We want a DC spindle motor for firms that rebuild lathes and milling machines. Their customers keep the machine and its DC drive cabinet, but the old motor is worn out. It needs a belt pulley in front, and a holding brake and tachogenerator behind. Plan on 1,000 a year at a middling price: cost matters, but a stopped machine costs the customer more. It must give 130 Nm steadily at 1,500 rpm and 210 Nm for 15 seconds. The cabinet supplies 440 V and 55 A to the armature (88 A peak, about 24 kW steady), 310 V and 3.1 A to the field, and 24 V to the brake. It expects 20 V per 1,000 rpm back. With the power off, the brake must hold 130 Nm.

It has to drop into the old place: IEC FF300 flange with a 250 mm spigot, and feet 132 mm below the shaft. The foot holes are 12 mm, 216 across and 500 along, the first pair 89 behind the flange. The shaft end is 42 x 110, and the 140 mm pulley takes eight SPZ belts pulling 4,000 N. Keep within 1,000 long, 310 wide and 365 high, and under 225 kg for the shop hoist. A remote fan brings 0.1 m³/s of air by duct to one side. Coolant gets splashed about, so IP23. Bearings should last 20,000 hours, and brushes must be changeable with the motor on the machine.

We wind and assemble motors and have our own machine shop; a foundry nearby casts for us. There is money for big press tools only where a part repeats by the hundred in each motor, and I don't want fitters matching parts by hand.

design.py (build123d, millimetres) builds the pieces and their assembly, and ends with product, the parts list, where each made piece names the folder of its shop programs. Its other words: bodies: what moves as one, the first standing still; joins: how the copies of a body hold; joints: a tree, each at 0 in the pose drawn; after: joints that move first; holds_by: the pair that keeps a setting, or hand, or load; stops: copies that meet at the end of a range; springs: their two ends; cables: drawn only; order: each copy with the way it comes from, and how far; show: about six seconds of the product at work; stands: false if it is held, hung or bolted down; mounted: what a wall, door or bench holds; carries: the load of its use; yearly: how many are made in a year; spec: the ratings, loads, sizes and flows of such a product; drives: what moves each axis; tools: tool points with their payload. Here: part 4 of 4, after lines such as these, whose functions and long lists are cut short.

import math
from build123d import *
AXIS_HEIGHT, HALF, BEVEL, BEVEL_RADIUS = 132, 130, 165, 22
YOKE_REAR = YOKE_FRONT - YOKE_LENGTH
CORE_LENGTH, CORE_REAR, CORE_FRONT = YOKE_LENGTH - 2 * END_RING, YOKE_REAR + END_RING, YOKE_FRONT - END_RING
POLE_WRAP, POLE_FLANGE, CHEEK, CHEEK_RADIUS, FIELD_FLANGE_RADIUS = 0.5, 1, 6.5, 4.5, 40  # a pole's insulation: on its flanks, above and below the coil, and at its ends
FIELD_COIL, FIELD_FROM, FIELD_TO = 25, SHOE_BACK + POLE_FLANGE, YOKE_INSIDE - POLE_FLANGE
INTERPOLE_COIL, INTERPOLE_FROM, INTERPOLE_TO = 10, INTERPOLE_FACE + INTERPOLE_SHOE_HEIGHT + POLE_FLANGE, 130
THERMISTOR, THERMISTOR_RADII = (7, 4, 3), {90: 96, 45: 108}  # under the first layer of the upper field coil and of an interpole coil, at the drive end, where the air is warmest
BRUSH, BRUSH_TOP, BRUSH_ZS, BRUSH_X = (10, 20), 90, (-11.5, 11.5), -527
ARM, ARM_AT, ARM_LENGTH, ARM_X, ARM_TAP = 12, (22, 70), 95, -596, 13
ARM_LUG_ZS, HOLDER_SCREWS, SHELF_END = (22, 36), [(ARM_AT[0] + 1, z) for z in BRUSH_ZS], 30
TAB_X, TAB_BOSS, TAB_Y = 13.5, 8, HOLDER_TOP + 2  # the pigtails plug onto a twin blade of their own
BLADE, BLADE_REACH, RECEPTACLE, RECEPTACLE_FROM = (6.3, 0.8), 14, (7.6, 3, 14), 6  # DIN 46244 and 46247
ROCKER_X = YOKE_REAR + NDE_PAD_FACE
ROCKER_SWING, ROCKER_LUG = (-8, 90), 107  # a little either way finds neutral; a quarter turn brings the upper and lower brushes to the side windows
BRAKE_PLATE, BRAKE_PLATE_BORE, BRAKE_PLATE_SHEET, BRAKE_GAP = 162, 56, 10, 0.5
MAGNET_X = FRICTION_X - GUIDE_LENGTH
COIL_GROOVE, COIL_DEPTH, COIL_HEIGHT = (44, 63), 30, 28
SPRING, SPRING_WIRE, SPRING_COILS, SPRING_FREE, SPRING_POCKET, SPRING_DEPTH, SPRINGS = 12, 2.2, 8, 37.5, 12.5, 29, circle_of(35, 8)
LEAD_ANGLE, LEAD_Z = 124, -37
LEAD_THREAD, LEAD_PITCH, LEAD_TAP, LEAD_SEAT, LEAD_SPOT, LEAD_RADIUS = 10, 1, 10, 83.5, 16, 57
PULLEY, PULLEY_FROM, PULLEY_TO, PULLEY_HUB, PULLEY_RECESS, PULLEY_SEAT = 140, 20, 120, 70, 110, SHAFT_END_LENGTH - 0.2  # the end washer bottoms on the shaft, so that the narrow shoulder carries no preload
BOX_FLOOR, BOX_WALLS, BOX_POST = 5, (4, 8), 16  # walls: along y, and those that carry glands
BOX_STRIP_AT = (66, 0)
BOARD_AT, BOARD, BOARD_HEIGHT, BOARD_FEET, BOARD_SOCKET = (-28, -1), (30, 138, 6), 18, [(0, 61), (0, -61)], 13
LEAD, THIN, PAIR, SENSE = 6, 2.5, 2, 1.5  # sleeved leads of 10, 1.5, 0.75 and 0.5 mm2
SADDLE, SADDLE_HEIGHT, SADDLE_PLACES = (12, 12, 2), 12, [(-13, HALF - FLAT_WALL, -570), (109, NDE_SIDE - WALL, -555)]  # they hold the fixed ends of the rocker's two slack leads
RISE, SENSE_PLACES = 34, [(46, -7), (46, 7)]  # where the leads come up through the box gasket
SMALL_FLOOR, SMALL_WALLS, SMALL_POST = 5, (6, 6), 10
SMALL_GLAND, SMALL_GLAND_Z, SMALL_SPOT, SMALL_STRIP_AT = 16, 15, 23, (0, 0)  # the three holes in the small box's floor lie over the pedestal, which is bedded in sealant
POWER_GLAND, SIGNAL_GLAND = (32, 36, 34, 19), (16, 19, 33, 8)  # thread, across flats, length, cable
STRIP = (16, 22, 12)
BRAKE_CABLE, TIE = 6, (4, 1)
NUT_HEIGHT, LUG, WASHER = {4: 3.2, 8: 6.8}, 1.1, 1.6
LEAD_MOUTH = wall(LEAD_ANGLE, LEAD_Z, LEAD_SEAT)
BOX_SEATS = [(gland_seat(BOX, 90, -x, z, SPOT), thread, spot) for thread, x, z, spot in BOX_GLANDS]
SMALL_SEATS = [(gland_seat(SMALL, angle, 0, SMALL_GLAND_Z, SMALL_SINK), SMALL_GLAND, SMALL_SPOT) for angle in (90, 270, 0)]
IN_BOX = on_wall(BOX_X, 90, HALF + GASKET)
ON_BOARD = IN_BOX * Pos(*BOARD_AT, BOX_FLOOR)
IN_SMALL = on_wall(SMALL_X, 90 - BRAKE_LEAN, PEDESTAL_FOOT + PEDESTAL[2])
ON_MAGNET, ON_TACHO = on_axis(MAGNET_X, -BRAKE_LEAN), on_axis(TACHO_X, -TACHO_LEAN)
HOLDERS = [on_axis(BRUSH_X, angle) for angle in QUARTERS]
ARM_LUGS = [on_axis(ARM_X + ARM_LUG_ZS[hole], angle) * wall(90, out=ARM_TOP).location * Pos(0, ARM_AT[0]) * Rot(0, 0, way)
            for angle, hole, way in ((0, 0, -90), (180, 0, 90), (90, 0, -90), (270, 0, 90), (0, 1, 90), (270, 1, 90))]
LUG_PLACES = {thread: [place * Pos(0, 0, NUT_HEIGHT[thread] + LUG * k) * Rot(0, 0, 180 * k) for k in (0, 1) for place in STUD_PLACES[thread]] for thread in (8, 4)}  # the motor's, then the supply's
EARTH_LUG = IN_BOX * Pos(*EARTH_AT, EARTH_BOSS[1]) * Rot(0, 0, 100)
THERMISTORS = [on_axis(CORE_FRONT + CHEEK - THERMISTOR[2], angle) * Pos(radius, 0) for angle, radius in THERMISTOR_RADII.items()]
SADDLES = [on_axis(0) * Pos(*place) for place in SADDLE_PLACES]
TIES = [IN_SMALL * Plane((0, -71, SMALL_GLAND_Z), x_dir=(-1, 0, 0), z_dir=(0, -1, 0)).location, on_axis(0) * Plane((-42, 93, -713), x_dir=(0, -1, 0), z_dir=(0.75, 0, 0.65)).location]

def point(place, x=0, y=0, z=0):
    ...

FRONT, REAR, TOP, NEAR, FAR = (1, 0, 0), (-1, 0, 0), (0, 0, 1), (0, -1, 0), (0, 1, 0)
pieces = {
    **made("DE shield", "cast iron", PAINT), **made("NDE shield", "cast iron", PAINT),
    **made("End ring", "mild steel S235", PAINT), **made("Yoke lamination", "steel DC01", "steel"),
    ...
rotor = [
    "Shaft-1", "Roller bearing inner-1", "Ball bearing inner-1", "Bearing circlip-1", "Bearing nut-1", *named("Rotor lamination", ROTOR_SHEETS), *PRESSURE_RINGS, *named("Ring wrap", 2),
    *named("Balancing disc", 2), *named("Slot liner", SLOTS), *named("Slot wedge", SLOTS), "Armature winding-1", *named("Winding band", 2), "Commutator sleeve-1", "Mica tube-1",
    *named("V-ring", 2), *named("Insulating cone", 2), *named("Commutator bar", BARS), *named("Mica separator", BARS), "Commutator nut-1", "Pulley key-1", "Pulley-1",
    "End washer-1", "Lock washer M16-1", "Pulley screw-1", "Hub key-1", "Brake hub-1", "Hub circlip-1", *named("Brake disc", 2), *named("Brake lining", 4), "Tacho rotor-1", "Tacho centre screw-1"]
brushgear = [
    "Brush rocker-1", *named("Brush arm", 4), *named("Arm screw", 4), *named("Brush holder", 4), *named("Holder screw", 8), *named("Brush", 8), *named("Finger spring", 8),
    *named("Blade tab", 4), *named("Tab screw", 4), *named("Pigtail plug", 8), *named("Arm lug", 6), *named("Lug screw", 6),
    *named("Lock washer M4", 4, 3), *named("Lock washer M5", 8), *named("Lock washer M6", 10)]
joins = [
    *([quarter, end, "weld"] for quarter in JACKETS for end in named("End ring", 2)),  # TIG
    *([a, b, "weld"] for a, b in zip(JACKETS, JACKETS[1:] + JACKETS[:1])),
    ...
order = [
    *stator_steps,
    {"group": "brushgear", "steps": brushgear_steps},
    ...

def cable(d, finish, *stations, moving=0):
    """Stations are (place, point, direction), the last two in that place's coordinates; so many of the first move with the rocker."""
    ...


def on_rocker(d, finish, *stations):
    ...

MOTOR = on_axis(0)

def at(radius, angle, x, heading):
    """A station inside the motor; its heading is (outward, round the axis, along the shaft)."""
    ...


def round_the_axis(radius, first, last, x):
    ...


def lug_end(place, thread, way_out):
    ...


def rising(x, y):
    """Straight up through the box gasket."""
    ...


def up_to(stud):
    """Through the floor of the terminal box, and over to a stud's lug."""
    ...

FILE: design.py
def slack_loop(lug, angle, last):
    """A main lead trails behind its arm, which stands at this angle, and comes back in a loop that rolls as the rocker turns."""
    return [lug_end(lug, 6, 1), at(LOOP_RADIUS, angle + 40, (LOOP_X + ARM_X + ARM_LUG_ZS[1]) / 2, (0, 0, -1)), *round_the_axis(LOOP_RADIUS, angle + 51, last, LOOP_X)]


def through_saddle(k, before, after):
    return [(SADDLES[k], (0, -SADDLE_HEIGHT, z), (0, 0, 1)) for z in (-before, after)]


def out_of_cheek(k, side):
    """One lead of a thermistor, down the groove in its pole's cheek."""
    mouth = (FIELD_FROM, INTERPOLE_FROM)[k] - POLE_FLANGE - list(THERMISTOR_RADII.values())[k]
    return [(THERMISTORS[k], (x, side, THERMISTOR[2] / 2), (-1, 0, 0)) for x in (-THERMISTOR[0] / 2, mouth)]


def past_the_coils(side):
    """A thermistor's lead, from the drive end through the stator's window and up to its terminal."""
    x, y = SENSE_PLACES[side > 0]
    return [(MOTOR, (62 + side, 95, CORE_FRONT), (0, 0, -1)), (MOTOR, (62 + side, 95, YOKE_REAR), (0, -0.1, -1)), (MOTOR, (42 + side, 108 + side, LINK_X - 10), (-1, 0.4, -0.3)),
            *rising(x, y), (IN_BOX, (BOX_STRIP_AT[0] - STRIP[0] / 2, y, BOX_FLOOR + 8), (1, 0, 0))]


def through_gland(place, seat, length, d, finish="black rubber"):
    """A supply cable's sheath, cut off outside its gland."""
    return cable(d, finish, *((place * seat.location, (0, 0, z), (0, 0, -1)) for z in (length + 1, -8)))


def core(d, finish, across, up, *stations):
    """One core of the power cable, from the end of its sheath."""
    return cable(d, finish, (IN_BOX * BOX_SEATS[0][0].location, (up, across, -8), (0, 0, -1)), *((IN_BOX, at, heading) for at, heading in stations[:-1]), stations[-1])


SLEEVED, RED, WHITE = "dark grey rubber", "red plastic", "white plastic"
INTERPOLE_END, FIELD_END = CORE_REAR - CHEEK - INTERPOLE_COIL, CORE_REAR - CHEEK - FIELD_COIL
LINK_X, LOOP_X, LOOP_RADIUS = YOKE_REAR - 14, -596, 106
LOOP_END = (-59, 95, -724), (0.9, -0.4, 0.1)  # where the brake's orange cable goes into its black sleeve

# Supply, all from the converter cabinet, where the armature is fused with 80 A, the field with 6 A and the brake with 4 A:
#   armature, 440 V DC, 55 A, 88 A peak: thyristor bridge and main contactor > power gland > stud A1 > brush arms 1 and 3 > armature > arms 2 and 4 > four interpole coils > stud B2
#   field, 310 V DC, 3.1 A: field rectifier > power gland > stud F1 > four field coils > stud F2, with the varistor across the studs
#   thermistors, 2.5 V, 2 mA: trip relay > signal gland > terminal strip 1 > field and interpole thermistors in series
#   brake, 24 V DC, 2.5 A: brake contactor > signal gland > terminal strip 2 > orange cable > brake coil
#   speed, 20 V at 1000 rpm: tachogenerator > plug > the converter's speed input
#   earth: power gland > the shield's boss in the box; a second screw outside takes the machine's bonding strap. The stop button opens the main and brake contactors, and the springs apply the brake.
# Cooling, 0.1 m3/s from a remote fan: its duct is screwed over the inlet grille > commutator > between the pole coils, and through the core's ducts > louvres.
cables = [
    through_gland(IN_BOX, BOX_SEATS[0][0], POWER_GLAND[2], POWER_GLAND[3]),
    core(LEAD, SLEEVED, 3, 4.5, ((-42, 48, 46), (-0.7, -0.7, 0.1)), ((-68, 5, 48), (-0.1, -1, -0.1)), ((-71, -26, 40), (0.2, -0.9, -0.4)), lug_end(LUG_PLACES[8][2], 8, -1)),
    core(LEAD, SLEEVED, -3.5, 3.5, ((-48, 52, 39), (-0.8, -0.6, 0.1)), ((-70, 14, 39), (-0.1, -1, -0.1)), lug_end(LUG_PLACES[8][3], 8, -1)),
    core(THIN, RED, 4, -2, ((-42, 54, 31), (-0.8, -0.6, 0)), ((-59, 28, 30), (0, -1, 0)), lug_end(LUG_PLACES[4][2], 4, -1)),
    core(THIN, RED, 1.5, -4, ((-38, 55, 28), (-0.8, -0.6, 0)), ((-54, 46, 29), (0, -1, 0)), lug_end(LUG_PLACES[4][3], 4, -1)),
    core(LEAD, "#7fa52a plastic", -4, -3.5, ((-45, 62, 27), (-1, -0.25, -0.15)), lug_end(EARTH_LUG, 6, -1)),
    through_gland(IN_BOX, BOX_SEATS[1][0], SIGNAL_GLAND[2] + 12, SIGNAL_GLAND[3], "#cfc6ae rubber"),
    *(cable(SENSE, WHITE, (IN_BOX * BOX_SEATS[1][0].location, (0, side, -8), (0, 0, -1)), (IN_BOX, (BOX_STRIP_AT[0] - 8 + side, 36, 24), (0.6, -0.8, 0)),
            (IN_BOX, (BOX_STRIP_AT[0] + 4.5, 3.5 * side, BOX_FLOOR + STRIP[2]), (0, 0, -1))) for side in (-2, 2)),
    through_gland(IN_SMALL, SMALL_SEATS[0][0], SIGNAL_GLAND[2], SIGNAL_GLAND[3]),
    *(cable(THIN, finish, *((IN_SMALL * SMALL_SEATS[0][0].location, (0, side, z), (0, 0, -1)) for z in (SIGNAL_GLAND[2] + 1, -8)),
            (IN_SMALL, (SMALL_STRIP_AT[0] + 3.5 * side, STRIP[0] / 2, SMALL_FLOOR + 7), (0, -1, 0)))
      for side, finish in ((-2, RED), (2, WHITE))),
    *(on_rocker(LEAD, SLEEVED, lug_end(ARM_LUGS[2 * k], 6, 1), *round_the_axis(94, 130 + 90 * k, 195 + 90 * k, ARM_X + ARM_LUG_ZS[0] + bow), lug_end(ARM_LUGS[2 * k + 1], 6, -1))
      for k, bow in enumerate((7, -7))),
    cable(LEAD, SLEEVED, *slack_loop(ARM_LUGS[4], 0, 85), *through_saddle(0, 5, 43), *up_to("A1"), moving=1),
    cable(LEAD, SLEEVED, *slack_loop(ARM_LUGS[5], -90, 12), at(112, 24, LOOP_X + 14, (0.4, 0.3, 1)), *through_saddle(1, 5, 25),
          *(at(96, 45, x, (0, 0, 1)) for x in (LINK_X + 6, INTERPOLE_END)), moving=1),
    *(cable(LEAD, SLEEVED, at(109, angle - 4, INTERPOLE_END, (0, 0, -1)), *round_the_axis(107, angle - 18, angle - 72, LINK_X), at(109, angle - 86, INTERPOLE_END, (0, 0, 1))) for angle in (45, -45, -135)),
    cable(LEAD, SLEEVED, at(96, 135, INTERPOLE_END, (0, 0, -1)), at(96, 133, YOKE_REAR - 12, (0, -0.25, -1)), *up_to("B2")),
    cable(THIN, RED, at(100, 75, FIELD_END, (0, 0, -1)), *up_to("F1")),
    *(cable(THIN, RED, at(90, angle + 12, FIELD_END, (0, 0, -1)), *round_the_axis(85, angle + 24, angle + 66, LINK_X - 4), at(90, angle + 78, FIELD_END, (0, 0, 1))) for angle in (90, 180, 270)),
    cable(THIN, RED, at(90, 12, FIELD_END, (0, 0, -1)), *round_the_axis(84, 24, 60, LINK_X - 14), (MOTOR, (21, 110, LINK_X - 18), (-0.4, 0.8, -0.4)), *up_to("F2")),
    *(cable(0.8, "tin", (ON_BOARD, (-4, 26 + side * 7, BOARD_HEIGHT + 2), (0, side, 0.3)), (ON_BOARD, (-1, 26 + side * 10, BOARD_HEIGHT + NUT_HEIGHT[4] + LUG / 2), (0.3, side, 0.3))) for side in (1, -1)),
    *(on_rocker(2, "copper", (place, (1, BRUSH_TOP, side * 19.5), (0, 1, 0)), (place, (7, BRUSH_TOP + 10, side * 22), (1, 0, side * 0.4)),
                (place, (TAB_X, TAB_Y + 6, side * 26), (0.1, -1, 0)), (place, (TAB_X, TAB_Y + BLADE[1] / 2, side * (RECEPTACLE_FROM + RECEPTACLE[2])), (0, 0, -side)))
      for place in HOLDERS for side in (-1, 1)),
    cable(SENSE, WHITE, *out_of_cheek(0, -1), *round_the_axis(81, 82, 53, CORE_FRONT + CHEEK + 2), *((place, spot, (1, 0, 0)) for place, spot, _ in reversed(out_of_cheek(1, 1)))),
    cable(SENSE, WHITE, *out_of_cheek(0, 1), *round_the_axis(80, 82, 66, CORE_FRONT + 18), (MOTOR, (57, 84, CORE_FRONT + 22), (0.4, 1, 0)), *past_the_coils(-1)),
    cable(SENSE, WHITE, *out_of_cheek(1, -1), at(82, 46, CORE_FRONT + 17, (0.4, 0, 1)), (MOTOR, (64, 84, CORE_FRONT + 22), (0, 1, -0.2)), *past_the_coils(1)),
    *(cable(PAIR, finish, (IN_SMALL, (SMALL_STRIP_AT[0] + 7 * side, -STRIP[0] / 2, SMALL_FLOOR + 7), (0, -1, 0)), (IN_SMALL, (side, -38, SMALL_GLAND_Z), (0, -1, 0))) for side, finish in ((-1, RED), (1, WHITE))),
    cable(BRAKE_CABLE, "#d9482b rubber", (IN_SMALL, (0, -38, SMALL_GLAND_Z), (0, -1, 0)), (TIES[0], (0, 0, 0), (0, 0, 1)),
          (MOTOR, (-64, 119, -695), (-0.7, -0.25, -0.65)), (MOTOR, (-73, 109, -714), (0.05, -0.6, -0.8)), (MOTOR, *LOOP_END)),
    cable(BRAKE_CABLE, "black rubber", (MOTOR, *LOOP_END), (TIES[1], (0, 0, 0), (0, 0, 1)), (ON_MAGNET * LEAD_MOUTH.location, (0, 0, 4), (0, 0, -1)),
          (ON_MAGNET * LEAD_MOUTH.location, (0, 0, -7), (0, 0, -1))),
    *(cable(PAIR, finish, *((ON_MAGNET * LEAD_MOUTH.location, (0, side, z), (0, 0, -1)) for z in (-7, -18)),
            (ON_MAGNET * LEAD_MOUTH.location, (-COIL_DEPTH - LEAD_Z, side, LEAD_RADIUS - LEAD_SEAT), (1, 0, 0))) for side, finish in ((-1, RED), (1, WHITE))),
]

product = {
    "name": "DC spindle motor, frame 132, with brake and tachogenerator",
    "yearly": 1000,
    "pieces": pieces,
    # The brake's discs and centre plate float along the shaft, and the brushes follow their wear: each is drawn fast to its body
    "bodies": {"frame": ["DE shield-1"], "rotor": rotor, "rocker": brushgear, "brake plate": ["Brake plate-1"]},
    "joins": joins,
    "joints": [
        {"name": "brake", "type": "slide", "on": "frame", "moves": "brake plate", "at": [MAGNET_X, 0, AXIS_HEIGHT], "axis": list(REAR), "range": [0, BRAKE_GAP]},
        {"name": "shaft", "type": "hinge", "on": "frame", "moves": "rotor", "at": [0, 0, AXIS_HEIGHT], "axis": list(FRONT), "after": {"brake": BRAKE_GAP}},
        {"name": "rocker", "type": "hinge", "on": "frame", "moves": "rocker", "at": [ROCKER_X, 0, AXIS_HEIGHT], "axis": list(FRONT), "range": list(ROCKER_SWING), "holds_by": ["Rocker clamp-1", "Brush rocker-1"]},
    ],
    "stops": [{"joint": "brake", "at": 0, "between": ["Brake plate-1", "Brake lining-4"]}, {"joint": "brake", "at": BRAKE_GAP, "between": ["Brake plate-1", "Brake magnet-1"]},
              *({"joint": "rocker", "at": angle, "between": ["Brush rocker-1", f"Rocker clamp-{k}"]} for k, angle in enumerate(ROCKER_SWING, 1))],
    "springs": [{"copy": f"Brake spring-{k}", "from": ["frame", point(ON_MAGNET, x, y, -SPRING_DEPTH)], "to": ["brake plate", point(ON_MAGNET, x, y, BRAKE_GAP)]} for k, (x, y) in enumerate(SPRINGS, 1)],
    "drives": [{"joint": "shaft", "by": ["Field coil-1", "Armature winding-1"], "rated": 130, "peak": 210, "speed": 9000, "brake": True}],  # 16 mWb a pole give 2.5 N m an ampere, and 1500 rpm at 440 V; the holding brake gives 149 N m
    "tools": [{"on": "Pulley-1", "at": [(PULLEY_FROM + PULLEY_TO) / 2, 0, AXIS_HEIGHT], "payload_kg": 0}],
    "cables": cables,
    "order": order,
    "show": [{"move": {"brake": BRAKE_GAP}, "seconds": 0.4}, {"move": {"shaft": 1080}, "seconds": 3}, {"move": {"shaft": 0}, "seconds": 2.4}, {"move": {"brake": 0}, "seconds": 0.4}],
    "carries": [{"on": ["Pulley-1"], "newtons": 4000}],  # the pull of the belts
    "stands": False,
    "mounted": ["DE shield-1", "NDE shield-1"],
    "spec": {
        "grams": 180000,
        "mates": [["DE shield-1", "PCD 300"]],
        "loads": [{"joint": "shaft", "newton_metres": 210}, {"on": "Eye bolt-1", "newtons": 2000, "way": list(TOP)}],
        "volts": 440, "watts": 24000, "ip": 23,
    },
}
